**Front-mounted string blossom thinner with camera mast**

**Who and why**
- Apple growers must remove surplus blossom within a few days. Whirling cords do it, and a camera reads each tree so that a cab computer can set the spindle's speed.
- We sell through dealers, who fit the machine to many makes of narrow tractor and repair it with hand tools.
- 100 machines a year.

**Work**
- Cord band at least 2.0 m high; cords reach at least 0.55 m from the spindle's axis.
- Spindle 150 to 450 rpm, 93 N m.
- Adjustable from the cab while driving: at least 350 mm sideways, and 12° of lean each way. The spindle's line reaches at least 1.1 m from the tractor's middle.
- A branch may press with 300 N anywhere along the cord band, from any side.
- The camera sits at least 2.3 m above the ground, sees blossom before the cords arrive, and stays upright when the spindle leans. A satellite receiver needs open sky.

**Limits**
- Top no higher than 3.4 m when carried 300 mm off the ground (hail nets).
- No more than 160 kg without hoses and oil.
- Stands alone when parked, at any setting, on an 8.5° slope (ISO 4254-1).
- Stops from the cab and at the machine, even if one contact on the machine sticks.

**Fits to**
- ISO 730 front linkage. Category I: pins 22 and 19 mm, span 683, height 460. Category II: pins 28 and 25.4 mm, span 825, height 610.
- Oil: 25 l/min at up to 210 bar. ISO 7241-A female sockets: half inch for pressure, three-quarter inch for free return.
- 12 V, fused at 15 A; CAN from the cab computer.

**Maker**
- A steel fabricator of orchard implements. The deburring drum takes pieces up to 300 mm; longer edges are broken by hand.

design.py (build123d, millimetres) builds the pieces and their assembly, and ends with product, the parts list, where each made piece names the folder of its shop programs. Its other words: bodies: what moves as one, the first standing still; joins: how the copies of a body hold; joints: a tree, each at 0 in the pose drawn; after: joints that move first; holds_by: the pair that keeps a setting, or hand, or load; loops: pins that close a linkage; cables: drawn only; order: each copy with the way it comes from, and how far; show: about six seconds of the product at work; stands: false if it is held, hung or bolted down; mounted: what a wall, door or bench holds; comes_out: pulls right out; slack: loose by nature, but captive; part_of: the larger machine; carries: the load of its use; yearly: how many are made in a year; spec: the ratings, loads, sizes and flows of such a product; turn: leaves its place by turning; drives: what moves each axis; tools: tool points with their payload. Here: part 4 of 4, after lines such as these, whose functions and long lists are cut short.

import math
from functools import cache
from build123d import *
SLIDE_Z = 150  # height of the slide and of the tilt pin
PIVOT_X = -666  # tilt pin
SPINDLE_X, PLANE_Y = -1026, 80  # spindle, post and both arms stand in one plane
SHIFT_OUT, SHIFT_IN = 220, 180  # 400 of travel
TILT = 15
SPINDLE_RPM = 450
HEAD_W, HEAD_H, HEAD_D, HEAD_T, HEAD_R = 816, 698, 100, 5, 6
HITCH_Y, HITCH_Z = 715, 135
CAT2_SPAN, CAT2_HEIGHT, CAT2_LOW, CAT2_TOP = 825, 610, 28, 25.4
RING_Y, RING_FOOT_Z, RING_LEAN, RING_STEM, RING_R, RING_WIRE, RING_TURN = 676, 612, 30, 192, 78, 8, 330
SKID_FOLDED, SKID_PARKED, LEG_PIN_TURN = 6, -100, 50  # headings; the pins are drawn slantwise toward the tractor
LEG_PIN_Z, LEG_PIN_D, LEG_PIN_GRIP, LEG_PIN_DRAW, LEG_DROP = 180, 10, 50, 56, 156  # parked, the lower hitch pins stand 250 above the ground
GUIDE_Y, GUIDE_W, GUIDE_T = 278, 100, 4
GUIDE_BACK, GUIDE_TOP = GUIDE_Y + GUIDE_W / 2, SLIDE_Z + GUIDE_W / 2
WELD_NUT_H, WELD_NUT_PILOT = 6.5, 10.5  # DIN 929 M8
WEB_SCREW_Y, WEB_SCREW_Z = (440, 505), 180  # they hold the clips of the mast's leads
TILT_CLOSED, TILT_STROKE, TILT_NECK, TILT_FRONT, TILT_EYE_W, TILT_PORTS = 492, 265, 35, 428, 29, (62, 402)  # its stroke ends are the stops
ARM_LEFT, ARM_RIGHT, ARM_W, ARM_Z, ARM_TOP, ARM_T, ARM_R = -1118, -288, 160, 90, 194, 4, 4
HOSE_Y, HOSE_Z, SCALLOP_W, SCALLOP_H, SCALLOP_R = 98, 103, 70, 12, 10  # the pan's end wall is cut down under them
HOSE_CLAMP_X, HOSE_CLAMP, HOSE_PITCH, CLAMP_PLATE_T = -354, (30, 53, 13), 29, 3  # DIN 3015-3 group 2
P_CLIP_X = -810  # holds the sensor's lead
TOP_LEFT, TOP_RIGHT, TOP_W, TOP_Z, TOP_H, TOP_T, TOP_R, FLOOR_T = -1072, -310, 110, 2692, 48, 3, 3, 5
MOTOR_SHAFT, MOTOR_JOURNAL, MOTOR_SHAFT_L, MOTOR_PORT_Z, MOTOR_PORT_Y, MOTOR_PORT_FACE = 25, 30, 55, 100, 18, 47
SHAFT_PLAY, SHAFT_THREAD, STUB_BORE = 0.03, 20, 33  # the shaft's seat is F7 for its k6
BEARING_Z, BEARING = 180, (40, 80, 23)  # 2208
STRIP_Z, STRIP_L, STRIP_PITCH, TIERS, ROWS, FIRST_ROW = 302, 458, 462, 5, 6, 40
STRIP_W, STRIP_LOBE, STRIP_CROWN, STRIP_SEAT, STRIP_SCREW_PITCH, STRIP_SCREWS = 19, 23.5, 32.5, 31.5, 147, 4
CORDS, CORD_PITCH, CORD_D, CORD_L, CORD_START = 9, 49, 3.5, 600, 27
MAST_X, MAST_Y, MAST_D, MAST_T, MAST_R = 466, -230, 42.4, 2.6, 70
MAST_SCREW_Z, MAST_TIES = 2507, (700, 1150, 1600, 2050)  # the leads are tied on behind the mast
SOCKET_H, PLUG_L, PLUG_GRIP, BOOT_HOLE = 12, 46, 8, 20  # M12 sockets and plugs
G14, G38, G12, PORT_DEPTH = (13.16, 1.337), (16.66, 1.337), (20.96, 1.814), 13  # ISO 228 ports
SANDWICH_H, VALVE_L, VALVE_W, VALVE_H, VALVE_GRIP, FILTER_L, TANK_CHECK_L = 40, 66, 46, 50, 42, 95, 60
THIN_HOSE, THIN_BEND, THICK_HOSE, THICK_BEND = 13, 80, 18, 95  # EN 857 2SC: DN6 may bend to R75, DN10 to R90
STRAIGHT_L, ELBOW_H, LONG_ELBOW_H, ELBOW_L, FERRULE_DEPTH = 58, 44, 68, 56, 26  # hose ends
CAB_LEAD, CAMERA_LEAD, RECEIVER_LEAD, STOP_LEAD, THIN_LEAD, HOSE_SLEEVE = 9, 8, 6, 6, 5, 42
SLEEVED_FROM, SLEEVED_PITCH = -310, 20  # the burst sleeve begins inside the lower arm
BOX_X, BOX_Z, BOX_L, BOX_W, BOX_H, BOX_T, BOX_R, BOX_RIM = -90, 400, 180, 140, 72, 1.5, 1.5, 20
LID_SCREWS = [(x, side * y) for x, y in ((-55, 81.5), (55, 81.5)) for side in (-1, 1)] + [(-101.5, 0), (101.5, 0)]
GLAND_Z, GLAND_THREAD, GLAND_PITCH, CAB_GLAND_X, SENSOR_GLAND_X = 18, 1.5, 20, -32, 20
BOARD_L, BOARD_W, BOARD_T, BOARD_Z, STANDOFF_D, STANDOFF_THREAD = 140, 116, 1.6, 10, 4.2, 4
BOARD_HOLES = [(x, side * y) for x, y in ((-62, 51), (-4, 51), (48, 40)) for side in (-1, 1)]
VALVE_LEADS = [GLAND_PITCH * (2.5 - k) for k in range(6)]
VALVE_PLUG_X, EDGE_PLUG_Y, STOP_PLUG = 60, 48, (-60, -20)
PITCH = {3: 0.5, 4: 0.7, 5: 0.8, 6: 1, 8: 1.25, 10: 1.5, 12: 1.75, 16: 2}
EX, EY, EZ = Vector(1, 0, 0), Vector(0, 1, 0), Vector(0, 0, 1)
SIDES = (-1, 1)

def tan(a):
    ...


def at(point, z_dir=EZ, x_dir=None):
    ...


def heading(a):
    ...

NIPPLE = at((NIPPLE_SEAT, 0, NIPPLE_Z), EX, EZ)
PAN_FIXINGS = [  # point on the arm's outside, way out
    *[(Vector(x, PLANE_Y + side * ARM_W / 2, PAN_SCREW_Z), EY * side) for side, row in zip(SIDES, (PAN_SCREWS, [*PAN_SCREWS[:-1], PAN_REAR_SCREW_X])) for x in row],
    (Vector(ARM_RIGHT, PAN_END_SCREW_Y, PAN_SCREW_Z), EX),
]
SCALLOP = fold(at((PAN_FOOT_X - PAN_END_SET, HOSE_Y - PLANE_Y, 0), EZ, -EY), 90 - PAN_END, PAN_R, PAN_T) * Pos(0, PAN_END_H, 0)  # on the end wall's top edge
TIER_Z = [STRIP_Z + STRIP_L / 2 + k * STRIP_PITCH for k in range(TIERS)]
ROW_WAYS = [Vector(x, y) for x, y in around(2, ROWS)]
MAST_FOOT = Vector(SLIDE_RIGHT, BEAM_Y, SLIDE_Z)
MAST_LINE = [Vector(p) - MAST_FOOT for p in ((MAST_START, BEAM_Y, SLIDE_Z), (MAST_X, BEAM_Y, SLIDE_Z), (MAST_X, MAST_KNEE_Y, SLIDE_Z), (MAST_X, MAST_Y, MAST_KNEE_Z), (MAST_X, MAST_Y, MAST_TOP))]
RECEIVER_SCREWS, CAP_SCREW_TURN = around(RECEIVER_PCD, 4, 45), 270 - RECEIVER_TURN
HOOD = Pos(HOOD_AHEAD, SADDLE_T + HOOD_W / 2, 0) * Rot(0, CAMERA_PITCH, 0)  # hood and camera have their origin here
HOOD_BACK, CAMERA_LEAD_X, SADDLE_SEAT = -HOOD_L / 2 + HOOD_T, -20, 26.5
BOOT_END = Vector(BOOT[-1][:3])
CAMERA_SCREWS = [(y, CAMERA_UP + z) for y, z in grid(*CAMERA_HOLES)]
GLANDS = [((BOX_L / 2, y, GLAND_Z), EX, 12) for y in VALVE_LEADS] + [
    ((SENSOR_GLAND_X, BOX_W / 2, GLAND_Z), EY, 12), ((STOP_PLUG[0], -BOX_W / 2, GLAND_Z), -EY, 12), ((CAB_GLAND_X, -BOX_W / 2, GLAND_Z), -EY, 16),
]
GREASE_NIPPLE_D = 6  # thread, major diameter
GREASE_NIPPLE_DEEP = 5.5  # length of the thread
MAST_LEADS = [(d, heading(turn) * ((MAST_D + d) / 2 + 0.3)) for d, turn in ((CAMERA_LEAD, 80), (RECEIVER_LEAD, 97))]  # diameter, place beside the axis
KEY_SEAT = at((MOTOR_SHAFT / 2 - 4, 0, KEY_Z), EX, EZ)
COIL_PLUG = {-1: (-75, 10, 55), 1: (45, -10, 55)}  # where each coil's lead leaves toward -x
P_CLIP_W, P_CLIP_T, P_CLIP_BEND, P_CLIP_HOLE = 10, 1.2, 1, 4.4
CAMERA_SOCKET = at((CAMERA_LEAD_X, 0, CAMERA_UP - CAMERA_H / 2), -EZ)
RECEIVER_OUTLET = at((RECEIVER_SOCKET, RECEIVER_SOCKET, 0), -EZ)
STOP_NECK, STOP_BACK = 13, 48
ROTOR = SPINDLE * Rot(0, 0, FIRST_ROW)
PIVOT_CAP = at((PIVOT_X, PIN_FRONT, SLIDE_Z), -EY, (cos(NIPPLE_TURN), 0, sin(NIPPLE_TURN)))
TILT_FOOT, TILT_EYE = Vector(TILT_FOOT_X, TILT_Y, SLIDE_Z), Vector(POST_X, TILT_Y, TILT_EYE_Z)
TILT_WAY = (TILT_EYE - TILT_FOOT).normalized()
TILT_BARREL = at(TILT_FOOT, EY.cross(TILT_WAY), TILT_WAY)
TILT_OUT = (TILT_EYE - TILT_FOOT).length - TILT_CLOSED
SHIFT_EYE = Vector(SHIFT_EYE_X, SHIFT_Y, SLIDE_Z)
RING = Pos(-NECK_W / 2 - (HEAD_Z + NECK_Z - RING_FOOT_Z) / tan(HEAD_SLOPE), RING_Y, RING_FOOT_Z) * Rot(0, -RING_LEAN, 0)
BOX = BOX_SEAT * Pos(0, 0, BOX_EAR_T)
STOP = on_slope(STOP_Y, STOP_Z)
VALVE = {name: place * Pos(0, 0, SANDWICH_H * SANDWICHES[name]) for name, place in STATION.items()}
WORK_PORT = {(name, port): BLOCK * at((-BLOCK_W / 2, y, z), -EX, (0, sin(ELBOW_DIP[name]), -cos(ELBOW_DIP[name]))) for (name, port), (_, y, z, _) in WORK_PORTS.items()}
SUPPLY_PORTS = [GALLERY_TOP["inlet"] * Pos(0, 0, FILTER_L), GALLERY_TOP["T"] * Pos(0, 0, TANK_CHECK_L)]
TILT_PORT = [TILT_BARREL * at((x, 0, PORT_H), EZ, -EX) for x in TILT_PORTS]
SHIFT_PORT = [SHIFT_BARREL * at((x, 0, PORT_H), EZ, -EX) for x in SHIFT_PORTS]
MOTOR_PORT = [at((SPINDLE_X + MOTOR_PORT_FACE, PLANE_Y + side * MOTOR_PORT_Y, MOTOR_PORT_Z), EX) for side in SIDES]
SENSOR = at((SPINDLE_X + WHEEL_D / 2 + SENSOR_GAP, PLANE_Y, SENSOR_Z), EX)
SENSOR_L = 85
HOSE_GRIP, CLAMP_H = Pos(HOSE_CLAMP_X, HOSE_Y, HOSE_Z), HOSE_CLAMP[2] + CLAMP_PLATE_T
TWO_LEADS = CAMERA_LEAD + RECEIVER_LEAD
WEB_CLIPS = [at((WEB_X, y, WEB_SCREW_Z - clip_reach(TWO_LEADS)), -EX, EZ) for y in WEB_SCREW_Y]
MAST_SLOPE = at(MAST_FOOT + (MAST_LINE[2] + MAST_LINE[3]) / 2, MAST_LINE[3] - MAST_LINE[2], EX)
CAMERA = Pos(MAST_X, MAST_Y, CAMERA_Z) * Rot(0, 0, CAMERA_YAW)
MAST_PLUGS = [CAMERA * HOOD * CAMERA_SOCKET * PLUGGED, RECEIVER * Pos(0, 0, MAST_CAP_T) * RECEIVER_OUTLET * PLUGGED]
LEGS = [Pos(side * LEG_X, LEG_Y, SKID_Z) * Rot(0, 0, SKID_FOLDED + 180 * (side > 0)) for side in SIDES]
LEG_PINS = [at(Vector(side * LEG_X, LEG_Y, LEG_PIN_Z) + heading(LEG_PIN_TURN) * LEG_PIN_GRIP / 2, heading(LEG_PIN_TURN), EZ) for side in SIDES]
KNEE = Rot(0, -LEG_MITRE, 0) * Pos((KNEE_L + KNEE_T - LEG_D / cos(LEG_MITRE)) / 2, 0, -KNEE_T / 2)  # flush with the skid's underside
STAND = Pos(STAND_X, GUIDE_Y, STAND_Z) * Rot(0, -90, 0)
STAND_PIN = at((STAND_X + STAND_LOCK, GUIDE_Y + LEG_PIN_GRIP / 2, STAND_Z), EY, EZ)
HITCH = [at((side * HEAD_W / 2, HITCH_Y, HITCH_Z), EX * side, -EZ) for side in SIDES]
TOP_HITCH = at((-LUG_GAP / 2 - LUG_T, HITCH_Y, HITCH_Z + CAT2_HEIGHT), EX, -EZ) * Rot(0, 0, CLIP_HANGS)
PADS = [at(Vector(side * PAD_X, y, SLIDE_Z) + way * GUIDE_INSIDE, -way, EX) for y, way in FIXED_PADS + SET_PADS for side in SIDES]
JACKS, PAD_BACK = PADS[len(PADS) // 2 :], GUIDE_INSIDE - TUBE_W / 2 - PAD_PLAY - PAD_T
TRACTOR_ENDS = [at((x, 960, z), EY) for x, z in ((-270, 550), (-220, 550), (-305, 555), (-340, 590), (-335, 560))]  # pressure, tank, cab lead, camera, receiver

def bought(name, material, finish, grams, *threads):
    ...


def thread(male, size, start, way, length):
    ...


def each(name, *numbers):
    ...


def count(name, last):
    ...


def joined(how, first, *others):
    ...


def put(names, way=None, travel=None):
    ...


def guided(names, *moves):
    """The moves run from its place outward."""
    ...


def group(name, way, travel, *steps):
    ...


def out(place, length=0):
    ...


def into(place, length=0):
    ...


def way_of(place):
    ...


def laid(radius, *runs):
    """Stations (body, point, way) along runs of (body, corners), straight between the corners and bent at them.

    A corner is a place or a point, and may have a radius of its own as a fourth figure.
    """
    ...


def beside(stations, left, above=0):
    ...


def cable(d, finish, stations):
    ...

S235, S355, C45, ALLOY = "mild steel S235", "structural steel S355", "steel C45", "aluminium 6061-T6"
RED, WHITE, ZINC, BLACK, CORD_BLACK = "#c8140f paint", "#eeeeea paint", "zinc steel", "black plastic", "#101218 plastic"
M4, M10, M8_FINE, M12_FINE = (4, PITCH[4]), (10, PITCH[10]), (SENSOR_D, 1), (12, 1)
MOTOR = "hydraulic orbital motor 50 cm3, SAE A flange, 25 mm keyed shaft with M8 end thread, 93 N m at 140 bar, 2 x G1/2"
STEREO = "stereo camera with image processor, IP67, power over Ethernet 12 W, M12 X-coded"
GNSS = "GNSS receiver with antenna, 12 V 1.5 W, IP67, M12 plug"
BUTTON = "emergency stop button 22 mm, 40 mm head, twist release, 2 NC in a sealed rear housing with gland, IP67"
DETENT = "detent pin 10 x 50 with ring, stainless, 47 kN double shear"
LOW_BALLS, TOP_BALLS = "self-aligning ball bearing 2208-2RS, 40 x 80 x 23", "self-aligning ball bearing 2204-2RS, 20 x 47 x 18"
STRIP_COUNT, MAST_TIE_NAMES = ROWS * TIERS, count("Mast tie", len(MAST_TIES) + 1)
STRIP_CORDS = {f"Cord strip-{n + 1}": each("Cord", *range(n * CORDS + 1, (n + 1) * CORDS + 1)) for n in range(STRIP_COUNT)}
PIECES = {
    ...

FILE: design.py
    "Motor shaft": bought(MOTOR, "steel", "steel", 470, thread(False, (8, PITCH[8]), (0, 0, MOTOR_SHAFT_L), -EZ, SHAFT_THREAD)),
    "Torque bush": bought("rubber bush for a torque arm, 16 x 40 x 20, 70 Shore A", "rubber NBR", "black rubber", 26),
    "Cord": bought("extruded polyurethane cord 3.5 mm, straight, cut to 606", "TPU", CORD_BLACK, 7),
    "Strip screw": bought("stepped screw M4 x 5, shoulder 6 x 6, flat head 13 with hexagon socket, zinc-plated", "steel", ZINC, 3.7, thread(True, M4, (0, 0, 0), -EZ, 5)),
    "Weld nut": bought("hexagon weld nut DIN 929 M8", "steel", RED, 5.5, thread(False, (8, PITCH[8]), (0, 0, -0.9), EZ, WELD_NUT_H + 0.9)),
    "Leg pin": bought(DETENT, "stainless steel 303", "stainless steel", 43.2),
    "Leg pin ring": bought(DETENT, "stainless steel 304", "stainless steel", 1.8),
    "Key": bought("parallel key DIN6885 A 8 x 7 x 32, steel C45", C45, "steel", 13),
    "Lower bearing inner ring": bought(LOW_BALLS, "bearing steel 100Cr6", "steel", 210),
    "Lower bearing outer ring": bought(LOW_BALLS, "bearing steel 100Cr6", "steel", 290),
    "Top bearing inner ring": bought(TOP_BALLS, "bearing steel 100Cr6", "steel", 55),
    "Top bearing outer ring": bought(TOP_BALLS, "bearing steel 100Cr6", "steel", 85),
    "Bore circlip": bought("bore circlip DIN 472 80 x 2.5, groove 83.5 x 2.65", "spring steel", "blackened steel", 24),
    "Shaft circlip": bought("shaft circlip DIN 471 40 x 1.75, groove 37.5 x 1.85", "spring steel", "blackened steel", 6),
    "Shaft seal": bought("rotary shaft seal 50 x 72 x 8, type AS, nbr", "rubber NBR", "black rubber", 37),
    "Pivot bush": bought("flanged wrapped bronze bush 40 x 44 x 26, flange 53, with grease pockets", "phosphor bronze", "bronze", 72),
    "Grease nipple": bought("grease nipple M6, DIN 71412 A, straight", "zinc steel", ZINC, 3.1, thread(True, (GREASE_NIPPLE_D, PITCH[6]), (0, 0, -GREASE_NIPPLE_DEEP), EZ, GREASE_NIPPLE_DEEP)),
    "Sleeve plug": {**bought("thin-walled push-in plug for a 40 mm bore, head 48", "polyethylene", "white plastic", 3.3), "flexible": True},
    "Spring pin": bought("slotted spring pin ISO 8752 8 x 50, heavy duty, 42.76 kN", "spring steel", "blackened steel", 11),
    "Top circlip": bought("shaft circlip DIN 471 20 x 1.2, groove 19 x 1.3", "spring steel", "blackened steel", 1.3),
    "R-clip": bought("R-clip 5 mm, for 20 to 26 mm pin, DIN11024, zinc-plated", "spring steel", ZINC, 35),
    "Lower R-clip": bought("R-clip 5 mm, for 20 to 26 mm pin, DIN11024, zinc-plated, on a 22 mm pin", "spring steel", ZINC, 35),
    "Shoulder screw": bought("shoulder screw 16 x 30, M12, ISO 7379, 12.9, zinc flake", "alloy steel 12.9", ZINC, 92, thread(True, (12, PITCH[12]), (0, 0, -4), -EZ, 14)),
    "Long shoulder screw": bought("shoulder screw 16 x 50, M12, ISO 7379, 12.9, zinc flake", "alloy steel 12.9", ZINC, 123, thread(True, (12, PITCH[12]), (0, 0, -4), -EZ, 14)),
    "Stand screw": bought("shoulder screw 10 x 50, M8, ISO 7379, 12.9, zinc flake", "alloy steel 12.9", ZINC, 45.1, thread(True, (8, PITCH[8]), (0, 0, -2.8), -EZ, 10.2)),
    "Slide plug": bought("tube end plug for tube 60 x 60 x 3-5", "polyethylene", "white plastic", 20),
    "Front plug": bought("tube end plug for tube 60 x 50 x 2-3", "polyethylene", "white plastic", 17),
    "Hose grommet": bought("rubber grommet for a 50 mm hole, 50 x 44, 5 mm panel", "rubber", "black rubber", 8),
    "Cable bush": bought("slit rubber cable grommet for a 20 mm hole, grips one 8 mm cable", "rubber", "black rubber", 3),
    "Mast tie": bought("cable tie 4.8 x 200, UV-resistant", "pa6", "grey plastic", 1.45),
    "Window trim": bought("rubber edge trim for 5 mm plate, cut to 330", "rubber", "black rubber", 10),
    "Apron trim": bought("rubber edge trim for 5 mm plate, cut to 255", "rubber", "black rubber", 8),
    "Notch trim": bought("rubber edge trim for 4 mm plate, cut to 130", "rubber", "black rubber", 4),
    "Pan trim": bought("rubber edge trim for 2 mm sheet, cut to 85", "rubber", "black rubber", 2),
    "Hose clamp": bought("half of a twin hose clamp DIN 3015-3, group 2, for two 18 mm hoses, smooth bore", "PP", BLACK, 11),
    "Hose clamp plate": bought("cover plate for a twin hose clamp DIN 3015-3, group 2", "steel", ZINC, 35),
    "P-clip": {**bought("nylon P-clip 5 mm, 10 wide, M4, black", "pa6", BLACK, 0.6), "flexible": True},
    "Web clip": {**bought("nylon P-clip 14 mm, 10 wide, M4, black", "pa6", BLACK, 1.1), "flexible": True},
    "Standoff": bought("blind clinch standoff M3, 10 long, for a 4.2 hole, zinc-plated", "zinc steel", ZINC, 1, thread(False, (3, PITCH[3]), (0, 0, BOARD_Z), -EZ, STANDOFF_THREAD)),
    "Speed sensor": bought("inductive proximity sensor M8x1, PNP, 10-30 V, 2 mm, 3 kHz, with M8 plug", "stainless steel 303", "stainless steel", 22, thread(True, M8_FINE, (0, 0, 0), EZ, 50)),
    "Sensor nut": bought("hex lock nut M8x1, 13 across flats, 4 high", "brass", "nickel", 3, thread(False, M8_FINE, (0, 0, 0), EZ, 4)),
    "Gland nut": bought("cable gland lock nut M12x1.5, 15 across flats", "brass", "nickel", 2, thread(False, (12, GLAND_THREAD), (0, 0, 0), EZ, 2.5)),
    "Cab gland nut": bought("cable gland lock nut M16x1.5, 19 across flats", "brass", "nickel", 3, thread(False, (16, GLAND_THREAD), (0, 0, 0), EZ, 2.5)),
    "Camera": bought(STEREO, "aluminium", "black paint", 850, *[thread(False, M4, (HOOD_BACK, y, z), EX, 9) for y, z in CAMERA_SCREWS], thread(True, M12_FINE, CAMERA_SOCKET.position, -EZ, SOCKET_H)),
    "Camera lens": bought(STEREO, "glass", "clear", 5),
    "Receiver base": bought(GNSS, "aluminium", BLACK, 260, *[thread(False, M4, (x, y, 0), EZ, 8) for x, y in RECEIVER_SCREWS], thread(True, M12_FINE, RECEIVER_OUTLET.position, -EZ, SOCKET_H)),
    "Receiver cover": bought(GNSS, "ASA", "#6f9a1c plastic", 90),
    "Receiver window": bought(GNSS, "PC", "#343c48 plastic", 1.5),
    "Filter": bought("inline pressure filter G3/8, 25 micron, 30 l/min, 250 bar", "steel", ZINC, 380, thread(True, G38, (0, 0, 0), -EZ, 12), thread(False, G38, (0, 0, FILTER_L), -EZ, PORT_DEPTH)),
    "Tank check": bought("inline hydraulic check valve G3/8, 0.5 bar, 40 l/min, 350 bar", "steel", ZINC, 140, thread(True, G38, (0, 0, 0), -EZ, 12), thread(False, G38, (0, 0, TANK_CHECK_L), -EZ, PORT_DEPTH)),
    "Shut-off valve": bought("hydraulic pilot-to-close poppet valve in P, open at rest, shut by 30 bar in T, 60 l/min, 210 bar, sandwich plate ISO 4401-03", "aluminium", "aluminium", 650),
    "Motor relief": bought("hydraulic relief valve A to T, 180 bar, with anti-cavitation check T to A, sandwich plate ISO 4401-03", "cast iron", ZINC, 1100),
    "Reducing valve": bought("hydraulic pressure reducing valve in P, adjustable 20 to 140 bar, sandwich plate ISO 4401-03", "cast iron", ZINC, 1150),
    "Check block": bought("twin pilot-operated check valve with throttles, sandwich plate ISO 4401-03", "cast iron", ZINC, 1000),
    "Speed valve": bought("proportional 3-way priority flow regulator ISO 4401-03, pressure-compensated, 0 to 25 l/min to A, the rest to B, at rest all to B, coil 12 V 18 W", "cast iron", "black paint", 1500),
    "Cylinder valve": bought("solenoid 4/3 hydraulic valve ISO 4401-03, A and B to tank, two coils 12 V 18 W", "cast iron", "black paint", 1900),
    "Relief valve": bought("solenoid-vented hydraulic relief valve ISO 4401-03, set to 100 bar, open at rest, coil 12 V 18 W", "cast iron", "black paint", 1500),
    "Stack screw": bought("socket screw M5 x 130, 12.9, of the valve maker's bolt kit for two sandwich plates", "alloy steel 12.9", "blackened steel", 21, thread(True, (5, PITCH[5]), (0, 0, -130), EZ, 22)),
    "Port plug": bought("screw plug G3/8 with captive seal, ISO 1179, hexagon socket 8", S235, ZINC, 26, thread(True, G38, (0, 0, 0), -EZ, 12)),
    "Thin hose end": bought("crimped hose end DN6 with G1/4 stud, straight", "steel", ZINC, 85, thread(True, G14, (0, 0, 0), -EZ, 12)),
    "Thin hose elbow": bought("crimped hose end DN6 with G1/4 stud, 90 degrees, swivel", "steel", ZINC, 100, thread(True, G14, (0, 0, 0), -EZ, 12)),
    "Long thin elbow": bought("crimped hose end DN6 with G1/4 stud, 90 degrees, long drop, swivel", "steel", ZINC, 115, thread(True, G14, (0, 0, 0), -EZ, 12)),
    "Long thick elbow": bought("crimped hose end DN10 with G3/8 stud, 90 degrees, long drop, swivel", "steel", ZINC, 180, thread(True, G38, (0, 0, 0), -EZ, 12)),
    "Thick hose elbow": bought("crimped hose end DN10 with G3/8 stud, 90 degrees, swivel", "steel", ZINC, 160, thread(True, G38, (0, 0, 0), -EZ, 12)),
    "Motor hose end": bought("crimped hose end DN10 with G1/2 stud, straight", "steel", ZINC, 170, thread(True, G12, (0, 0, 0), -EZ, 12)),
    "Quick coupling": bought("hydraulic quick coupling ISO 7241-A, half inch, male, crimped on DN10", "steel", ZINC, 190),
    "Return coupling": bought("hydraulic quick coupling ISO 7241-A, three-quarter inch, male, with 12L stud and swivel hose end, crimped on DN10", "steel", ZINC, 440),
    "Cab plug": bought("circular plug, 7 poles, 12 V 25 A, IP67", "PA6", BLACK, 60),
    "Data plug": bought("M12 cable plug, IP67", "brass", BLACK, 25, thread(False, M12_FINE, (0, 0, PLUG_L), -EZ, PLUG_GRIP)),
    "Stop body": bought(BUTTON, "PA6", BLACK, 14, thread(True, (22, 1.5), (0, 0, -13), EZ, 12.5)),
    "Stop head": bought(BUTTON, "PA6", "red plastic", 14),
    "Stop nut": bought(BUTTON, "PA6", "grey plastic", 4, thread(False, (22, 1.5), (0, 0, -HEAD_T), -EZ, 6)),
    "Stop contacts": bought(BUTTON, "PA6", "grey plastic", 28),
    **{name: {"bought": size, "finish": ZINC} for name, size in {
        "Set screw": "ISO4026 M6x8", "Jack bolt": "ISO4017 M8x20", "Jack nut": "ISO4035 M8", "Cap screw": "ISO10642 M8x30", "Side pad screw": "ISO10642 M4x12",
        "Pan screw": "ISO7380 M5x10", "Post bolt": "ISO4017 M8x20", "Housing screw": "ISO4762 M5x12", "Flange screw": "ISO10642 M8x30",
        "Flange nut": "ISO7040 M8", "Mast bolt": "ISO4017 M8x25", "Mast cap screw": "ISO7380 M6x12", "Web screw": "ISO7380 M4x20", "Web nut": "ISO10511 M4",
        "Stand washer": "ISO7089 M8", "Stand nut": "ISO7040 M8", "Hose clamp bolt": "ISO4017 M8x45",
    }.items()},
    **{name: {"bought": size} for name, size in {
        "Clinch nut": "CLINCH M5", "Motor screw": "ISO4762 M12x35", "Wheel screw": "ISO4762 M6x25", "Receiver screw": "ISO4762 M4x12",
        "Camera screw": "ISO7380 M4x10", "Hood insert": "INSERT M5x8", "Saddle screw": "ISO4762 M5x12", "Clamp screw": "ISO4762 M6x25",
        "Manifold screw": "ISO4762 M8x80", "Valve screw": "ISO4762 M5x90", "Clip screw": "ISO7380 M4x8", "Clip washer": "ISO7089 M4",
        "Lid washer": "ISO7089 M5", "Relief screw": "ISO4762 M5x50", "Box bolt": "ISO4017 M8x16", "Board screw": "ISO7380 M3x5",
        "Gland": "GLAND M12", "Cab gland": "GLAND M16", "Lid nut": "CLINCH M5", "Lid screw": "ISO7380 M5x10",
    }.items()},
}

LEG_SIDES = ((1, "left"), (2, "right"))
BODIES = {
    "frame": ["Headstock-1"],
    "slide": [
        "Slide tube-1", "Front tube-1", "Slide plug-1", "Front plug-1", *count("Horn", 2), *count("Tie strap", 2), "Beam flange-1", "Tube end-1",
        "Pivot sleeve-1", "Tilt pin-1", "Pivot cap-1", "Cap screw-1", "Spring pin-1", "Slide boss-1", "Slide fork lug-1", "Slide tapped lug-1",
        "Shoulder screw-2", "Long shoulder screw-1", "Mast-1", "Mast flange-1", *count("Mast bolt", 4), "Cable bush-1", *MAST_TIE_NAMES, *each("Data plug", 3, 4),
        "Mast cap-1", "Mast cap screw-1", "Receiver base-1", "Receiver cover-1", *count("Receiver screw", 4), "Camera hood-1", "Hood boot-1", "Camera-1",
        *count("Camera lens", 2), *count("Camera screw", 4), "Camera saddle-1", "Saddle cap-1", *count("Hood insert", 2),
        *count("Saddle screw", 2), *count("Clamp screw", 2), "Receiver window-1", "Grease nipple-1", "Sleeve plug-1",
        *count("Stand cheek", 2), "Stand screw-1", "Stand washer-1", "Stand nut-1",
    ],
    "C-frame": [
        "Lower arm-1", "Pivot hub-1", *count("Pivot bush", 2), "Post-1", "Post web-1", "Post rib-1", "Post boss-1", "Long shoulder screw-2", "Side pad-1",
        *count("Side pad screw", 2), "Pan-1", *count("Clinch nut", len(PAN_FIXINGS)), *count("Pan screw", len(PAN_FIXINGS)), "Top arm-1",
        "Arm floor-1", "Spigot-1", *count("Post bolt", 2), "Top housing-1", *count("Housing screw", 4), "Top bearing outer ring-1",
        "Spindle flange-1", *count("Flange screw", 4), "Lower bearing outer ring-1", "Bore circlip-1", "Shaft seal-1", *count("Flange nut", 4),
        "Torque plate-1", "Torque bush-1", "Torque pin-1",
        "Motor-1", *count("Motor screw", 2), *count("Motor hose end", 2), "Speed sensor-1", "Sensor nut-1", "Notch trim-1", "P-clip-1",
        "Clip washer-1", "Clip screw-1", "Weld boss-9", *count("Hose clamp", 2), *count("Hose clamp plate", 2), "Hose clamp bolt-1", "Pan trim-1",
    ],
    "spindle": [
        "Spindle tube-1", "Lower stub-1", "Upper stub-1", *each("Spring pin", 2, 3), "Motor shaft-1", "Key-1", "Pulse wheel-1", "Wheel screw-1",
        "Shaft circlip-1", "Top circlip-1", "Lower bearing inner ring-1", "Top bearing inner ring-1",
        *count("Cord strip", STRIP_COUNT), *count("Cord", STRIP_COUNT * CORDS), *count("Strip screw", STRIP_COUNT * STRIP_SCREWS),
    ],
    "tilt barrel": ["Tilt barrel-1", "Thin hose end-2", "Thin hose elbow-2"],
    "tilt rod": ["Tilt rod-1", "Tilt eye-1"],
    "shift rod": ["Shift rod-1"],
    "top link pin": ["Top link pin-1", "R-clip-1"],
    **{f"{side} hitch pin": [f"Lower hitch pin-{k}", f"Lower R-clip-{k}"] for k, side in LEG_SIDES},
    **{f"{side} leg": [f"Leg-{k}", f"Knee plate-{k}", f"Skid-{k}"] for k, side in LEG_SIDES},
    **{f"{side} leg pin": [f"Leg pin-{k}", f"Leg pin ring-{k}"] for k, side in LEG_SIDES},
    "stand": ["Stand-1", "Stand foot-1"],
    "stand pin": ["Leg pin-3", "Leg pin ring-3"],
}

# The folded corners of headstock, arms and control box are welded shut, and every screw without a lock nut goes in with
# thread locker; neither is listed as a join
JOINS = [
    *joined("weld", "Sill-1", "Headstock-1", "Spine-1", *count("Hitch lug", 2), *count("Leg socket", 2)),
    *joined("weld", "Headstock-1", "Spine-1", *count("Top lug", 2), *count("Hitch lug", 2), *count("Leg socket", 2), *count("Weld boss", 8), "Ring boss-1"),
    *joined("weld", "Headstock-1", "Deck-1", "Left web-1", "Right web-1", "Bed floor-1"),
    *joined("weld", "Guide-1", "Deck-1", "Apron-1", *count("Jaw", 2), *count("Jack seat", 2), *count("Weld nut", 2)),
    *[join for web in ("Left web-1", "Right web-1") for join in joined("weld", web, "Guide-1", "Deck-1", "Apron-1", "Bed floor-1", *count("Jaw", 2))],
    *joined("weld", "Left web-1", "Jack seat-1"),
    *joined("weld", "Right web-1", "Jack seat-2", "Fork lug-1", "Tapped lug-1"),
    *joined("weld", "Apron-1", "Bed floor-1"),
    *[join for k, _ in LEG_SIDES for join in joined("weld", f"Knee plate-{k}", f"Leg-{k}", f"Skid-{k}")],
    *joined("weld", "Stand-1", "Stand foot-1"),
    *joined("weld", "Slide tube-1", "Pivot sleeve-1", *count("Tie strap", 2), "Tube end-1", "Slide fork lug-1", "Slide tapped lug-1", *count("Stand cheek", 2)),
    *joined("weld", "Front tube-1", "Pivot sleeve-1", *count("Tie strap", 2), "Beam flange-1", "Slide boss-1", *count("Horn", 2)),
    *joined("weld", "Lower arm-1", "Pivot hub-1", "Post-1", "Post web-1", "Post rib-1", "Torque pin-1"),
    *joined("weld", "Post-1", "Post web-1", "Post boss-1"),
    *joined("weld", "Post web-1", "Post rib-1", "Weld boss-9"),
    *joined("weld", "Arm floor-1", "Top arm-1", "Spigot-1"),
    *joined("weld", "Mast-1", "Mast flange-1"),
    *joined("weld", "Control box-1", *count("Box foot", 2)),
    *joined("press", "Slide tube-1", "Slide plug-1"),
    *joined("press", "Front tube-1", "Front plug-1"),
    *joined("press", "Pivot hub-1", *count("Pivot bush", 2)),
    *joined("press", "Spring pin-1", "Pivot sleeve-1", "Tilt pin-1"),
    *joined("press", "Pivot sleeve-1", "Sleeve plug-1"),
    *joined("press", "Spindle tube-1", "Lower stub-1", "Upper stub-1"),
    *joined("press", "Lower stub-1", "Spring pin-2", "Lower bearing inner ring-1"),
    *joined("press", "Upper stub-1", "Spring pin-3", "Top bearing inner ring-1"),
    *joined("clamp", "Lower stub-1", "Pulse wheel-1", "Motor shaft-1"),
    *joined("press", "Motor shaft-1", "Key-1"),  # an h9 key in a P9 seat, drawn size on size
    *joined("press", "Spindle flange-1", "Lower bearing outer ring-1", "Shaft seal-1"),
    *joined("press", "Pan-1", *count("Clinch nut", len(PAN_FIXINGS))),
    *joined("press", "Torque bush-1", "Torque plate-1", "Torque pin-1"),
    *joined("press", "Jaw-1", *each("Wear pad", 1, 2)),
    *joined("press", "Jaw-2", *each("Wear pad", 7, 8)),
    *joined("press", "Guide-1", *each("Wear pad", 3, 4, 5, 6, 9, 10, 11, 12)),
    *[join for strip, cords in STRIP_CORDS.items() for join in joined("overmould", strip, *cords)],
    *joined("tie", "Mast-1", *MAST_TIE_NAMES),
    *joined("glue", "Camera hood-1", "Hood boot-1"),
    *joined("press", "Hood boot-1", "Cable bush-1"),
    *joined("press", "Camera hood-1", *count("Hood insert", 2)),  # the inserts are set hot
    *joined("press", "Control box-1", *count("Lid nut", len(LID_SCREWS)), *count("Standoff", len(BOARD_HOLES))),
    *joined("snap", "Spindle flange-1", "Bore circlip-1"),
    *joined("snap", "Lower stub-1", "Shaft circlip-1"),
    *joined("snap", "Headstock-1", "Hose grommet-1", "Window trim-1"),
    *joined("snap", "Apron-1", "Apron trim-1"),
    *joined("snap", "Lower arm-1", "Notch trim-1"),
    *joined("snap", "Pan-1", "Pan trim-1"),
    *joined("clamp", "Mast-1", "Camera saddle-1", "Saddle cap-1"),
    *joined("snap", "Top link pin-1", "R-clip-1"),
    *[[f"Lower R-clip-{k}", f"Lower hitch pin-{k}", "snap"] for k in (1, 2)],
    *joined("snap", "Upper stub-1", "Top circlip-1"),
    *joined("weld", "Tilt rod-1", "Tilt eye-1"),  # by the cylinder's maker
]

CAMERA_Y, HOOD_X = way_of(CAMERA * at((0, 0, 0), EY)), way_of(CAMERA * HOOD * at((0, 0, 0), EX))
PAN_SIDES = [(range(1, 5), -EY), (range(5, 9), EY), ([9], EX)]
ORDER = [
    put("Headstock-1"),
    put("Sill-1", EY, 110),
    put(["Spine-1", *count("Top lug", 2), *count("Hitch lug", 2), *count("Leg socket", 2), *count("Weld boss", 8)], EY, 110),
    put("Ring boss-1", way_of(RING), 60),
    *group(
        "bed", -EY, 60, put("Guide-1"), put(count("Jack seat", 2), -EZ, 10), put(["Apron-1", *count("Weld nut", 2)], EY, 20),
        put("Left web-1", -EX, 20), put("Right web-1", EX, 20), put(count("Jaw", 2), -EY, 40),
        put(["Fork lug-1", "Tapped lug-1"], EY, 400), put("Bed floor-1", -EZ, 60), put("Deck-1", EZ, 20),
    ),
    put(["Hose grommet-1", "Window trim-1"], -EY, 15),
    put("Apron trim-1", -EY, 15),
    *[step for k, (place, plate) in enumerate(zip(PADS, count("Pad shim", 6) + count("Jack plate", 6)), 1) for step in (
        {"group": f"pad {k}", "steps": [put(f"Wear pad-{k}"), put(plate, -way_of(place), 15)]},
        guided(f"@pad {k}", way_of(place) * 22, EX * math.copysign(80, place.position.X)),
    )],
    *[step for k, place in enumerate(JACKS, 1) for step in (
        {"group": f"jack {k}", "steps": [put(f"Jack bolt-{k}"), put(f"Jack nut-{k}", way_of(place), 20)]},
        guided(f"@jack {k}", way_of(place) * -77, *[-150 * EZ] * (k > 4)),  # the rear ones come up through the floor
    )],
    put(count("Web screw", 2), EX, 25),
    *[guided(name, -50 * EX, EY * (420 - y), -180 * EZ) for k, y in enumerate(WEB_SCREW_Y, 1) for name in (f"Web clip-{k}", f"Clip washer-{k + 1}", f"Web nut-{k}")],
    *group("shift cylinder", -EX, 300, put(["Shift barrel-1", "Shift rod-1"])),
    guided("Thin hose end-1", 20 * EY, -60 * EX, 400 * EY),
    put("Thin hose elbow-1", EY, 20),
    *group(
        "slide", -EX, 1050, put("Slide tube-1"), put("Pivot sleeve-1", -EY, 80), put("Front tube-1", -EY, 70), put("Tie strap-1", -EZ, 20), put("Tie strap-2", EZ, 20),
        put(["Tube end-1", "Beam flange-1"], EX, 30), put(["Slide fork lug-1", "Slide tapped lug-1"], EY, 20),
        put([*count("Horn", 2), "Slide boss-1"], -EY, 70), put(count("Stand cheek", 2), -EZ, 20), put(["Slide plug-1", "Front plug-1"], -EX, 30),
    ),
    put(count("Shoulder screw", 2), -EZ, 140),
    *group(
        "C-frame", -EY, 60, put("Lower arm-1"), put("Pivot hub-1", -EY, 180), put("Torque pin-1", -EZ, 110),
        *group("post", -EZ, TOP_Z - ARM_Z + 10, put("Post-1"), put("Post web-1", -EZ, 20)),  # welded all round, then pushed up through the arm
        guided("Post rib-1", -20 * EX, -110 * EZ),
        put(["Post boss-1", "Pivot bush-2", "Side pad-1"], EY, 70), put("Pivot bush-1", -EY, 40), put(count("Side pad screw", 2), EY, 25),
        put(["Weld boss-9", "Notch trim-1"], -EZ, 60),
    ),
    put("Tilt pin-1", -EY, 330),
    put("Spring pin-1", EZ, 70),
    put("Pivot cap-1", -EY, 20),
    put("Cap screw-1", -EY, 35),
    put("Grease nipple-1", way_of(PIVOT_CAP * NIPPLE), 15),
    put("Sleeve plug-1", EY, 15),
    *group("tilt cylinder", way_of(TILT_BARREL), 80, put(["Tilt barrel-1", "Tilt rod-1", "Tilt eye-1"])),
    put("Long shoulder screw-1", -EY, 75),
    put("Long shoulder screw-2", EY, 75),
    *group(
        "spindle", EZ, 50, put("Spindle tube-1"), put("Lower stub-1", -EZ, 80), put("Upper stub-1", EZ, 60), put(each("Spring pin", 2, 3), -heading(FIRST_ROW), 55),
        *group(
            "lower bearing", -EZ, 70, put("Spindle flange-1"), put(["Lower bearing inner ring-1", "Lower bearing outer ring-1"], -EZ, 40),
            put("Bore circlip-1", -EZ, 15), put("Shaft seal-1", EZ, 15),
        ),
        put("Shaft circlip-1", -EZ, 35),
    ),
    put(count("Flange screw", 4), EZ, 35),
    put(count("Flange nut", 4), -EZ, 110),
    put("Top housing-1", EZ, 35),
    put(["Top bearing inner ring-1", "Top bearing outer ring-1"], EZ, 30),
    put("Top circlip-1", EZ, 10),
    *group("top arm", EZ, 130, put("Arm floor-1"), put("Spigot-1", -EZ, 40), put("Top arm-1", EZ, 50)),
    *[{"put": each("Housing screw", *numbers), "path": [list(-25 * EZ), list(way * 60)]} for numbers, way in (((1, 2), EY), ((3, 4), -EY))],
    put(count("Post bolt", 2), EX, 25),
    *[step for k, way in enumerate(way_of(ROTOR * at((0, 0, 0), w)) for w in ROW_WAYS) for step in (
        *[step for strip in list(STRIP_CORDS)[TIERS * k : TIERS * (k + 1)] for step in group(
            f"moulded {strip.lower()}", way, 15, put(STRIP_CORDS[strip]), {**put(strip), "in_place": "poured"},
        )],
        put(each("Strip screw", *range(TIERS * STRIP_SCREWS * k + 1, TIERS * STRIP_SCREWS * (k + 1) + 1)), way, 15),
    )],
    put("Pulse wheel-1", -EZ, 90),
    *group(
        "motor", -EZ, 120, put(["Motor-1", "Motor shaft-1"]), put("Key-1", way_of(ROTOR * KEY_SEAT), 15), put("Torque plate-1", EZ, 70),
        put("Torque bush-1", EZ, 25), put(count("Motor screw", 2), -EZ, 130),
    ),
    put("Wheel screw-1", EX, 80),
    put(["Speed sensor-1", *count("Motor hose end", 2)], EX, 45),
    put("Sensor nut-1", EX, 65),
    *[put(name, -EZ, 110) for name in ("P-clip-1", "Clip washer-1", "Clip screw-1", "Hose clamp plate-1", *count("Hose clamp", 2), "Hose clamp plate-2", "Hose clamp bolt-1")],
    *group("pan", -EZ, 130, put("Pan-1"), put("Pan trim-1", SCALLOP.y_axis.direction, 20), *[put(each("Clinch nut", *numbers), -way, 10) for numbers, way in PAN_SIDES]),
    *[put(each("Pan screw", *numbers), way, 12) for numbers, way in PAN_SIDES],
    *group(
        "manifold", EY, 120, put("Manifold-1"), put(count("Port plug", 3), -EZ, 20), put("Port plug-4", EZ, 20), put(["Filter-1", "Tank check-1"], EZ, 20),
        put(count("Thick hose elbow", 2), EZ, 20), put(["Thick hose elbow-3", *each("Thin hose elbow", 3, 4)], -EX, 20),
        put(["Long thick elbow-1", *count("Long thin elbow", 2)], -EX, 20),
    ),
    put(count("Manifold screw", 4), EY, 95),
    put(["Shut-off valve-1", "Check block-1", "Reducing valve-1", "Relief valve-1"], EY, 60),
    put(["Motor relief-1", "Check block-2"], EY, 60),
    put(["Speed valve-1", *count("Cylinder valve", 2)], EY, 60),
    put([*count("Stack screw", 8), *count("Valve screw", 4), *count("Relief screw", 4)], EY, 145),
    put(["Thin hose end-2", "Thin hose elbow-2"], way_of(TILT_BARREL), 20),
    *group(
        "control box", EY, 100, put("Control box-1"), put([*count("Standoff", len(BOARD_HOLES)), *count("Lid nut", len(LID_SCREWS)), *count("Box foot", 2)], -EY, 15),
        put(count("Gland", 6), EX, 15), put("Gland-7", -EZ, 15), put(["Gland-8", "Cab gland-1"], EZ, 15),
        put(count("Gland nut", 6), -EX, 10), put("Gland nut-7", EZ, 10), put(["Gland nut-8", "Cab gland nut-1"], -EZ, 10),
        put("Valve board-1", EY, 70), put(count("Board screw", len(BOARD_HOLES)), EY, 75), put("Gasket-1", EY, 10),
        put(count("Lid washer", 6), EY, 10), put(each("Lid washer", *range(7, 13)), EY, 10),
        put("Lid-1", EY, 20),
        put(count("Lid screw", len(LID_SCREWS)), EY, 20),
    ),
    put(count("Box bolt", 4), EY, 90),
    put(["Lower hitch pin-1", "Top link pin-1"], -EX, 190),
    put("Lower hitch pin-2", EX, 110),
    put(count("Lower R-clip", 2), EY, 70),
    put(["Stop body-1", "Stop head-1"], way_of(STOP), 20),
    *[guided(name, way_of(STOP) * -15, 50 * EY) for name in ("Stop nut-1", "Stop contacts-1")],
    *[step for k, side in LEG_SIDES for step in (
        *group(f"{side} leg", -EZ, 300, put(f"Leg-{k}"), put(f"Knee plate-{k}", -way_of(LEGS[k - 1] * KNEE), 30), put(f"Skid-{k}", LEGS[k - 1].x_axis.direction, 30)),
        put([f"Leg pin-{k}", f"Leg pin ring-{k}"], way_of(LEG_PINS[k - 1]), 130),
    )],
    *group("stand", -EZ, 100, put("Stand-1"), put("Stand foot-1", EX, 20)),
    put("Stand screw-1", EY, 70),
    put("Stand washer-1", -EY, 20),
    put("Stand nut-1", -EY, 20),
    put(["Leg pin-3", "Leg pin ring-3"], EY, 70),
    put("R-clip-1", -TOP_HITCH.x_axis.direction, 70),
    put("Ring socket-1", way_of(RING), 20),
    put("Hose ring-1", way_of(RING), 50),
    put("Set screw-1", EY, 15),
    *group(
        "mast", EX, 100, put("Mast-1"), put("Mast flange-1", -EX, 100),
        *group("receiver", EZ, 40, put(["Receiver base-1", "Receiver cover-1", "Receiver window-1"]), put("Mast cap-1", -EZ, 25), put(count("Receiver screw", 4), -EZ, 40)),
        put("Mast cap screw-1", -EY, 20),
    ),
    put(each("Mast bolt", 1, 2), -EX, 30),
    put(each("Mast bolt", 3, 4), EX, 30),
    *group(
        "camera", CAMERA_Y, 40, put("Camera hood-1"), put(count("Hood insert", 2), -CAMERA_Y, 15), put("Hood boot-1", -way_of(CAMERA * HOOD), 15), put("Cable bush-1", -EZ, 15),
        put(["Camera-1", *count("Camera lens", 2)], HOOD_X, 120),
        put(count("Camera screw", 4), -HOOD_X, 15), put("Camera saddle-1", -CAMERA_Y, 20), put(count("Saddle screw", 2), -CAMERA_Y, 45),
    ),
    put("Saddle cap-1", -CAMERA_Y, 40),
    put(count("Clamp screw", 2), -CAMERA_Y, 35),
    guided("Data plug-3", way_of(MAST_PLUGS[0]) * -(PLUG_GRIP + 0.5), HOOD_X * 100),
    put("Data plug-4", -EZ, 20),
    {**put(MAST_TIE_NAMES), "in_place": "tied"},
    put(["Quick coupling-1", "Return coupling-1", "Cab plug-1", *count("Data plug", 2)], EY, 100),  # they come crimped on their hoses and leads
]


def elbow(port, high=ELBOW_H):
    return port * at((ELBOW_L, 0, high), EX)


def leaving(end, length):
    """A fitting's end, and a corner so far out on its axis."""
    return [end, out(end, length)]


def entering(end, length):
    return leaving(end, length)[::-1]


def work_port(name, port, length):
    return entering(elbow(WORK_PORT[name, port], LONG_ELBOW_H if port == "A" else ELBOW_H), length)


def gland_way(k, length):
    """From a gland's plug on the board to a corner so far beyond its tip."""
    point, way, d = GLANDS[k]
    depth = (BOX_L / 2 - VALVE_PLUG_X if way == EX else BOX_W / 2 - (-STOP_PLUG[1] + 4 if point[0] == STOP_PLUG[0] else EDGE_PLUG_Y)) - 6
    return [BOX * at(point, way) * Pos(0, 0, z) for z in (-depth, d + 10 + length)]

def down_the_mast(k):
    """Behind the mast, under its ties, to the foot of the slope."""
    x, y, _ = MAST_LEADS[k][1]
    knee = MAST_FOOT + MAST_LINE[3] + (x, y, y * tan(way_of(MAST_SLOPE).get_angle(EZ) / 2))
    return [(MAST_X + x, MAST_Y + y, MAST_TIES[-1] + 20), (*knee, MAST_R - y), MAST_SLOPE * Pos(x, y, -140)]


def through_the_bed(above, x, z):
    """From the apron, past the cylinder's fork and through the web's clips, to the back of the headstock."""
    clip_x, _, clip_z = (WEB_CLIPS[0] * Pos(above, 0, TWO_LEADS / 2 + P_CLIP_T)).position
    return [(clip_x - 12, 406 - 1.5 * above, 96), (clip_x, 406 - above, clip_z), (clip_x, 545 - 2 * above, clip_z), (x, 600 - 3 * above, z), (x, 785, z)]


def through_ring(k, end, behind=None):
    """Round the headstock's flange, up before the ring and through it to the tractor."""
    x, y, z = (RING * Pos(-RING_R, 0, RING_STEM)).position + RING_PLACES[k]
    end, front = out(TRACTOR_ENDS[k], end), RING_Y - THICK_BEND
    return [
        *([(x - 50, behind, 375), (x - 15, front, 520, THICK_BEND)] if behind else [(x - 15, 785, 535), (x - 12, front, 535)]),
        (x, front, z, THICK_BEND), (x, y + 64, z, THICK_BEND), (*out(end, -90).position, THICK_BEND), end,
    ]


# Oil: 25 l/min at up to 210 bar from the tractor, through the filter and the shut-off valve to the speed valve, a priority flow regulator.
#   Its set flow drives the spindle motor (two DN10 hoses), so the pump sees only the load's pressure and 8 bar: about 40 bar and 1.7 kW at 250 rpm.
#   The motor's relief opens at 180 bar, and its check lets the spindle run down.
#   The spare oil, 2.5 l/min at least, goes to the P gallery and through the open relief valve to tank; that shuts, at 100 bar, only while a cylinder moves.
#   Each cylinder: a 4/3 valve and a check block, which is its brake, two DN6 hoses; the tilt has a reducing valve at 70 bar.
#   Return: a check valve keeps pressure out of the T gallery, and a male tip, a size larger than the pressure hose's, goes into the tractor's free return.
#   If that is left shut or pulls off, 30 bar in T close the shut-off valve: no oil leaves, the spindle stops, and the controller, which misses its pulses, warns the cab.
# 12 V rail: tractor socket, 15 A fuse, cab lead (2 x 2.5 mm2, CAN pair, stop loop); on the board a 10 A fuse, surge and polarity diodes.
#   Coil rail 12 V, 6 A at most (four coils of 1.5 A): through relays K1 and K2 in series. Each relay's coil is fed through the cab's stop key
#   and its own contact of the stop button (lead of 4 x 0.5 mm2); the controller reads both contacts, and tests each relay before a start.
#   Six coils: low-side drivers Q1 to Q6, one lead of 2 x 0.75 mm2 each. With the rail off, all oil goes to tank and all drives stop.
#   Speed sensor: 12 V, 10 mA, pulse input of the controller, lead of 3 x 0.34 mm2.
# 5 V rail: regulator on the board, 80 mA, for controller and CAN transceiver.
# Camera (12 W over its Ethernet lead) and receiver (12 V, 1.5 W) are fed and read by the cab computer, which sends the spindle speed by CAN.
HOSE, LEAD = "black rubber", "black plastic"
COILS = [("spindle", -1, -62), ("shift", -1, -51), ("shift", 1, -40), ("tilt", -1, -51), ("tilt", 1, -40), ("relief", 1, -40)]  # and the x at which each lead comes down
RING_PLACES = [(-2, 0, -64), (18, 0, -61), (-19, 0, -66.5), (-39, 0, -57), (-30, 0, -63)]  # from the ring's middle, in the order of the tractor's ends
# The loops before the apron and over the deck are long enough for the whole shift at any tilt
BUNDLE_START, BUNDLE_END = Vector(ARM_RIGHT + 12, HOSE_Y, HOSE_Z), Vector(43, GUIDE_BACK + 2, 63)
BUNDLE = laid(THICK_BEND + 10, ("C-frame", BUNDLE_START), ("slide", (-170, HOSE_Y, HOSE_Z), (-30, -60, 88)), ("frame", (125, 10, 70), (62, 240, 18), BUNDLE_END))
OVER_HOSES = 11  # the sensor's lead, in the sleeve


def with_bundle(radius, left, above, before, after):
    """From the lower arm, inside the sleeve, and on through the bed."""
    middle = beside(BUNDLE, left, above)
    (_, start, _), (_, end, way) = middle[0], middle[-1]
    return laid(radius, ("C-frame", *before, start))[:-1] + middle + laid(radius, ("frame", end, end + way * 95, *after))[1:]


def motor_hose(side, after):
    """From the motor through the clamp, which takes the loop's pull, and into the sleeve."""
    clamped = [HOSE_GRIP * Pos(x, side * HOSE_PITCH / 2, 0) for x in (-90, 26)]
    before = [*leaving(out(MOTOR_PORT[side > 0], STRAIGHT_L), 150), *clamped, HOSE_GRIP * Pos(54, side * SLEEVED_PITCH / 2, 0)]
    return cable(THICK_HOSE, HOSE, with_bundle(THICK_BEND, side * SLEEVED_PITCH / 2, 0, before, after))


CABLES = [
    cable(THIN_HOSE, HOSE, laid(THIN_BEND, ("tilt barrel", *leaving(elbow(TILT_PORT[1]), 110)), ("slide", (-20, 250, 290)), ("frame", (120, 385, 290), (108, 495, 312), *work_port("tilt", "A", 111)))),
    cable(THIN_HOSE, HOSE, laid(THIN_BEND, ("tilt barrel", *leaving(out(TILT_PORT[0], STRAIGHT_L), 60)), ("slide", (118, 290, 250)), ("frame", (128, 490, 285), *work_port("tilt", "B", 66)))),
    cable(THIN_HOSE, HOSE, laid(THIN_BEND, ("frame", *leaving(out(SHIFT_PORT[0], STRAIGHT_L), 45), *work_port("shift", "B", 60)))),
    cable(THIN_HOSE, HOSE, laid(THIN_BEND, ("frame", *leaving(elbow(SHIFT_PORT[1]), 296), *work_port("shift", "A", 65)))),
    motor_hose(1, work_port("spindle", "A", 110)),
    motor_hose(-1, work_port("spindle", "T", 80)),
    cable(HOSE_SLEEVE, "#16161a rubber", [("C-frame", Vector(SLEEVED_FROM, HOSE_Y, HOSE_Z), EX), *BUNDLE[:-1]]),  # burst sleeve round both motor hoses and the sensor's lead
    cable(THICK_HOSE, HOSE, laid(THICK_BEND, ("frame", *leaving(elbow(SUPPLY_PORTS[0]), 105), *through_ring(0, FERRULE_DEPTH, 871)))),
    cable(THICK_HOSE, HOSE, laid(THICK_BEND, ("frame", *leaving(elbow(SUPPLY_PORTS[1]), 102), *through_ring(1, FERRULE_DEPTH, 847)))),
    cable(CAB_LEAD, LEAD, laid(3.2 * CAB_LEAD, ("frame", *gland_way(8, 30), (BOX_X + CAB_GLAND_X, 785, 530), *through_ring(2, FERRULE_DEPTH)))),
    cable(CAMERA_LEAD, "#1f9a3a plastic", laid(
        3.2 * CAMERA_LEAD,
        ("slide", *leaving(into(MAST_PLUGS[0]), 25), CAMERA * Pos(BOOT_END + 22 * EZ), CAMERA * Pos(BOOT_END - 20 * EZ), (MAST_X + 12, MAST_Y + 38, 2115), *down_the_mast(0),
         (434, 78, 172), (434, 72, 92), (410, -90, 72, 60)),
        ("frame", (215, -20, 48, 150), (120, 200, 44, 150), (66, 300, 87), (64, 355, 87), *through_the_bed(3, -57, 178), *through_ring(3, 0, 790)),
    )),
    cable(RECEIVER_LEAD, LEAD, laid(
        4 * RECEIVER_LEAD,
        ("slide", *leaving(into(MAST_PLUGS[1]), 150), *down_the_mast(1), (421, 66, 176), (421, 58, 104), (415, -105, 108, 60)),
        ("frame", (245, -45, 112, 150), (110, 190, 90, 150), (52, 290, 87), (52, 360, 87), *through_the_bed(-4, -46, 178), *through_ring(4, 0, 800)),
    )),
    cable(THIN_LEAD, LEAD, with_bundle(
        4 * THIN_LEAD, 0, OVER_HOSES,
        [out(SENSOR, SENSOR_L), *[(P_CLIP_X + side * 30, PLANE_Y, ARM_TOP - ARM_T - P_CLIP_T - THIN_LEAD / 2) for side in SIDES], (-720, 80, 115), (-600, 82, 115),
         *[HOSE_GRIP * Pos(x, -14, CLAMP_H + THIN_LEAD) for x in (-60, 14)], HOSE_GRIP * Pos(42, 0, OVER_HOSES)],
        [(-50, 520, 132), (-58, 660, 124), (BOX_X + SENSOR_GLAND_X, 693, 124), gland_way(6, 0)[0]],
    )),
    cable(STOP_LEAD, LEAD, laid(3.2 * STOP_LEAD, ("frame", *leaving(into(STOP, -STOP_BACK), 22), (90, 700, 515), *gland_way(7, 38)[::-1]))),
    *[cable(THIN_LEAD, LEAD, laid(3.2 * THIN_LEAD, (
        "frame", *gland_way(k, 18), (BOX_X + BOX_L / 2 + 40, 775, BOX_Z - VALVE_LEADS[k]), (x, plug.position.Y, 335 + 4 * k), (x, plug.position.Y, plug.position.Z), plug,
    ))) for k, (name, side, x) in enumerate(COILS) for plug in [VALVE[name] * Pos(COIL_PLUG[side])]],
]

product = {
    "name": "Darwin 250 blossom thinner with camera mast",
    "yearly": 100,
    "pieces": PIECES,
    "bodies": BODIES,
    "joins": JOINS,
    "joints": [
        {"name": "shift", "type": "slide", "on": "frame", "moves": "slide", "at": [0, GUIDE_Y, SLIDE_Z], "axis": [1, 0, 0], "range": [-SHIFT_OUT, SHIFT_IN]},
        {"name": "tilt", "type": "hinge", "on": "slide", "moves": "C-frame", "at": [PIVOT_X, PLANE_Y, SLIDE_Z], "axis": [0, 1, 0], "range": [-TILT, TILT]},
        {"name": "spindle", "type": "hinge", "on": "C-frame", "moves": "spindle", "at": [SPINDLE_X, PLANE_Y, BEARING_Z], "axis": [0, 0, 1]},
        {"name": "cylinder swing", "type": "hinge", "on": "slide", "moves": "tilt barrel", "at": list(TILT_FOOT), "axis": [0, 1, 0]},
        {"name": "cylinder stroke", "type": "slide", "on": "tilt barrel", "moves": "tilt rod", "at": list(TILT_EYE), "axis": list(TILT_WAY), "range": [-TILT_OUT, TILT_STROKE - TILT_OUT]},
        {"name": "shift stroke", "type": "slide", "on": "frame", "moves": "shift rod", "at": list(SHIFT_EYE), "axis": [1, 0, 0], "range": [-SHIFT_OUT, SHIFT_IN]},
        {"name": "top link", "type": "hinge", "on": "frame", "moves": "top link pin", "at": [0, HITCH_Y, HITCH_Z + CAT2_HEIGHT], "axis": [1, 0, 0], "holds_by": "hand"},  # turns freely in its lugs
        *[{"name": f"{side} hitch pin", "type": "hinge", "on": "frame", "moves": f"{side} hitch pin", "at": list(place.position), "axis": [1, 0, 0], "slack": True} for (_, side), place in zip(LEG_SIDES, HITCH)],
        *[joint for (k, side), leg, pin in zip(LEG_SIDES, LEGS, LEG_PINS) for joint in (
            {"name": f"{side} leg pin", "type": "slide", "on": "frame", "moves": f"{side} leg pin", "at": list(pin.position), "axis": list(way_of(pin)), "range": [0, LEG_PIN_GRIP + 10], "comes_out": True},
            {
                "name": f"{side} leg", "type": "turn-slide", "on": "frame", "moves": f"{side} leg", "at": list(leg.position), "axis": [0, 0, -1],
                "range": {"slide": [0, LEG_DROP], "turn": sorted([0, SKID_FOLDED - SKID_PARKED - 180 * (k - 1)])},
                "after": {f"{side} leg pin": LEG_PIN_DRAW, f"{side} leg.slide": LEG_DROP}, "comes_out": True, "holds_by": [f"Leg pin-{k}", f"Leg-{k}"],
            },
        )],
        {"name": "stand pin", "type": "slide", "on": "slide", "moves": "stand pin", "at": list(STAND_PIN.position), "axis": [0, 1, 0], "range": [0, LEG_PIN_GRIP + 10], "comes_out": True},
        {
            "name": "stand", "type": "hinge", "on": "slide", "moves": "stand", "at": list(STAND.position), "axis": [0, 1, 0], "range": [0, 90],
            "after": {"stand pin": LEG_PIN_DRAW}, "holds_by": ["Leg pin-3", "Stand-1"],
        },
    ],
    "loops": [{"between": ["tilt rod", "C-frame"], "at": list(TILT_EYE), "axis": [0, 1, 0]}, {"between": ["shift rod", "slide"], "at": list(SHIFT_EYE), "axis": [0, 0, 1]}],
    "drives": [
        {"joint": "shift", "by": ["Shift barrel-1", "Shift rod-1"], "rated": 4900, "peak": 8000, "speed": 50, "brake": True},  # pull and push at 100 bar
        {"joint": "tilt", "by": ["Tilt barrel-1", "Tilt rod-1"], "rated": 1640, "peak": 2840, "speed": 8, "brake": True},
        {"joint": "spindle", "by": ["Motor-1", "Motor shaft-1"], "rated": 93, "peak": 120, "speed": 6 * SPINDLE_RPM},  # at 140 and 180 bar
    ],
    "tools": [{"on": "Spindle tube-1", "at": [SPINDLE_X, PLANE_Y, TIER_Z[TIERS // 2]], "payload_kg": 0}],  # it carries only its cords
    "cables": CABLES,
    "order": ORDER,
    "show": [
        {"move": {"shift": -SHIFT_OUT, "spindle": 360}, "seconds": 1.5},
        {"move": {"tilt": -12, "spindle": 1080}, "seconds": 1.5, "steady": True},
        {"move": {"tilt": 6, "shift": 100, "spindle": 2160}, "seconds": 2, "steady": True},
        {"move": {"tilt": 0, "shift": 0, "spindle": 2520}, "seconds": 1.5},
    ],
    "carries": [{"on": ["Spindle tube-1"], "newtons": 300, "way": [0, 1, 0]}],  # branches that press on the spindle
    "stands": False,
    "part_of": "tractor",
    "mounted": ["Headstock-1"],  # it hangs on the tractor's linkage by the three hitch pins
    "spec": {
        "grams": 157000,
        "volts": 12,
        "loads": [{"joint": "spindle", "newton_metres": 93}, {"in": "Manifold-1", "bar": 210}],
        "flows": [{  # the motor's return, through the T gallery and its check valve
            "of": "hydraulic oil", "bar": 30, "bore": 6,
            "in": list(out(elbow(WORK_PORT["spindle", "T"]), -5).position), "out": list(out(elbow(SUPPLY_PORTS[1]), -5).position),
        }],
    },
}
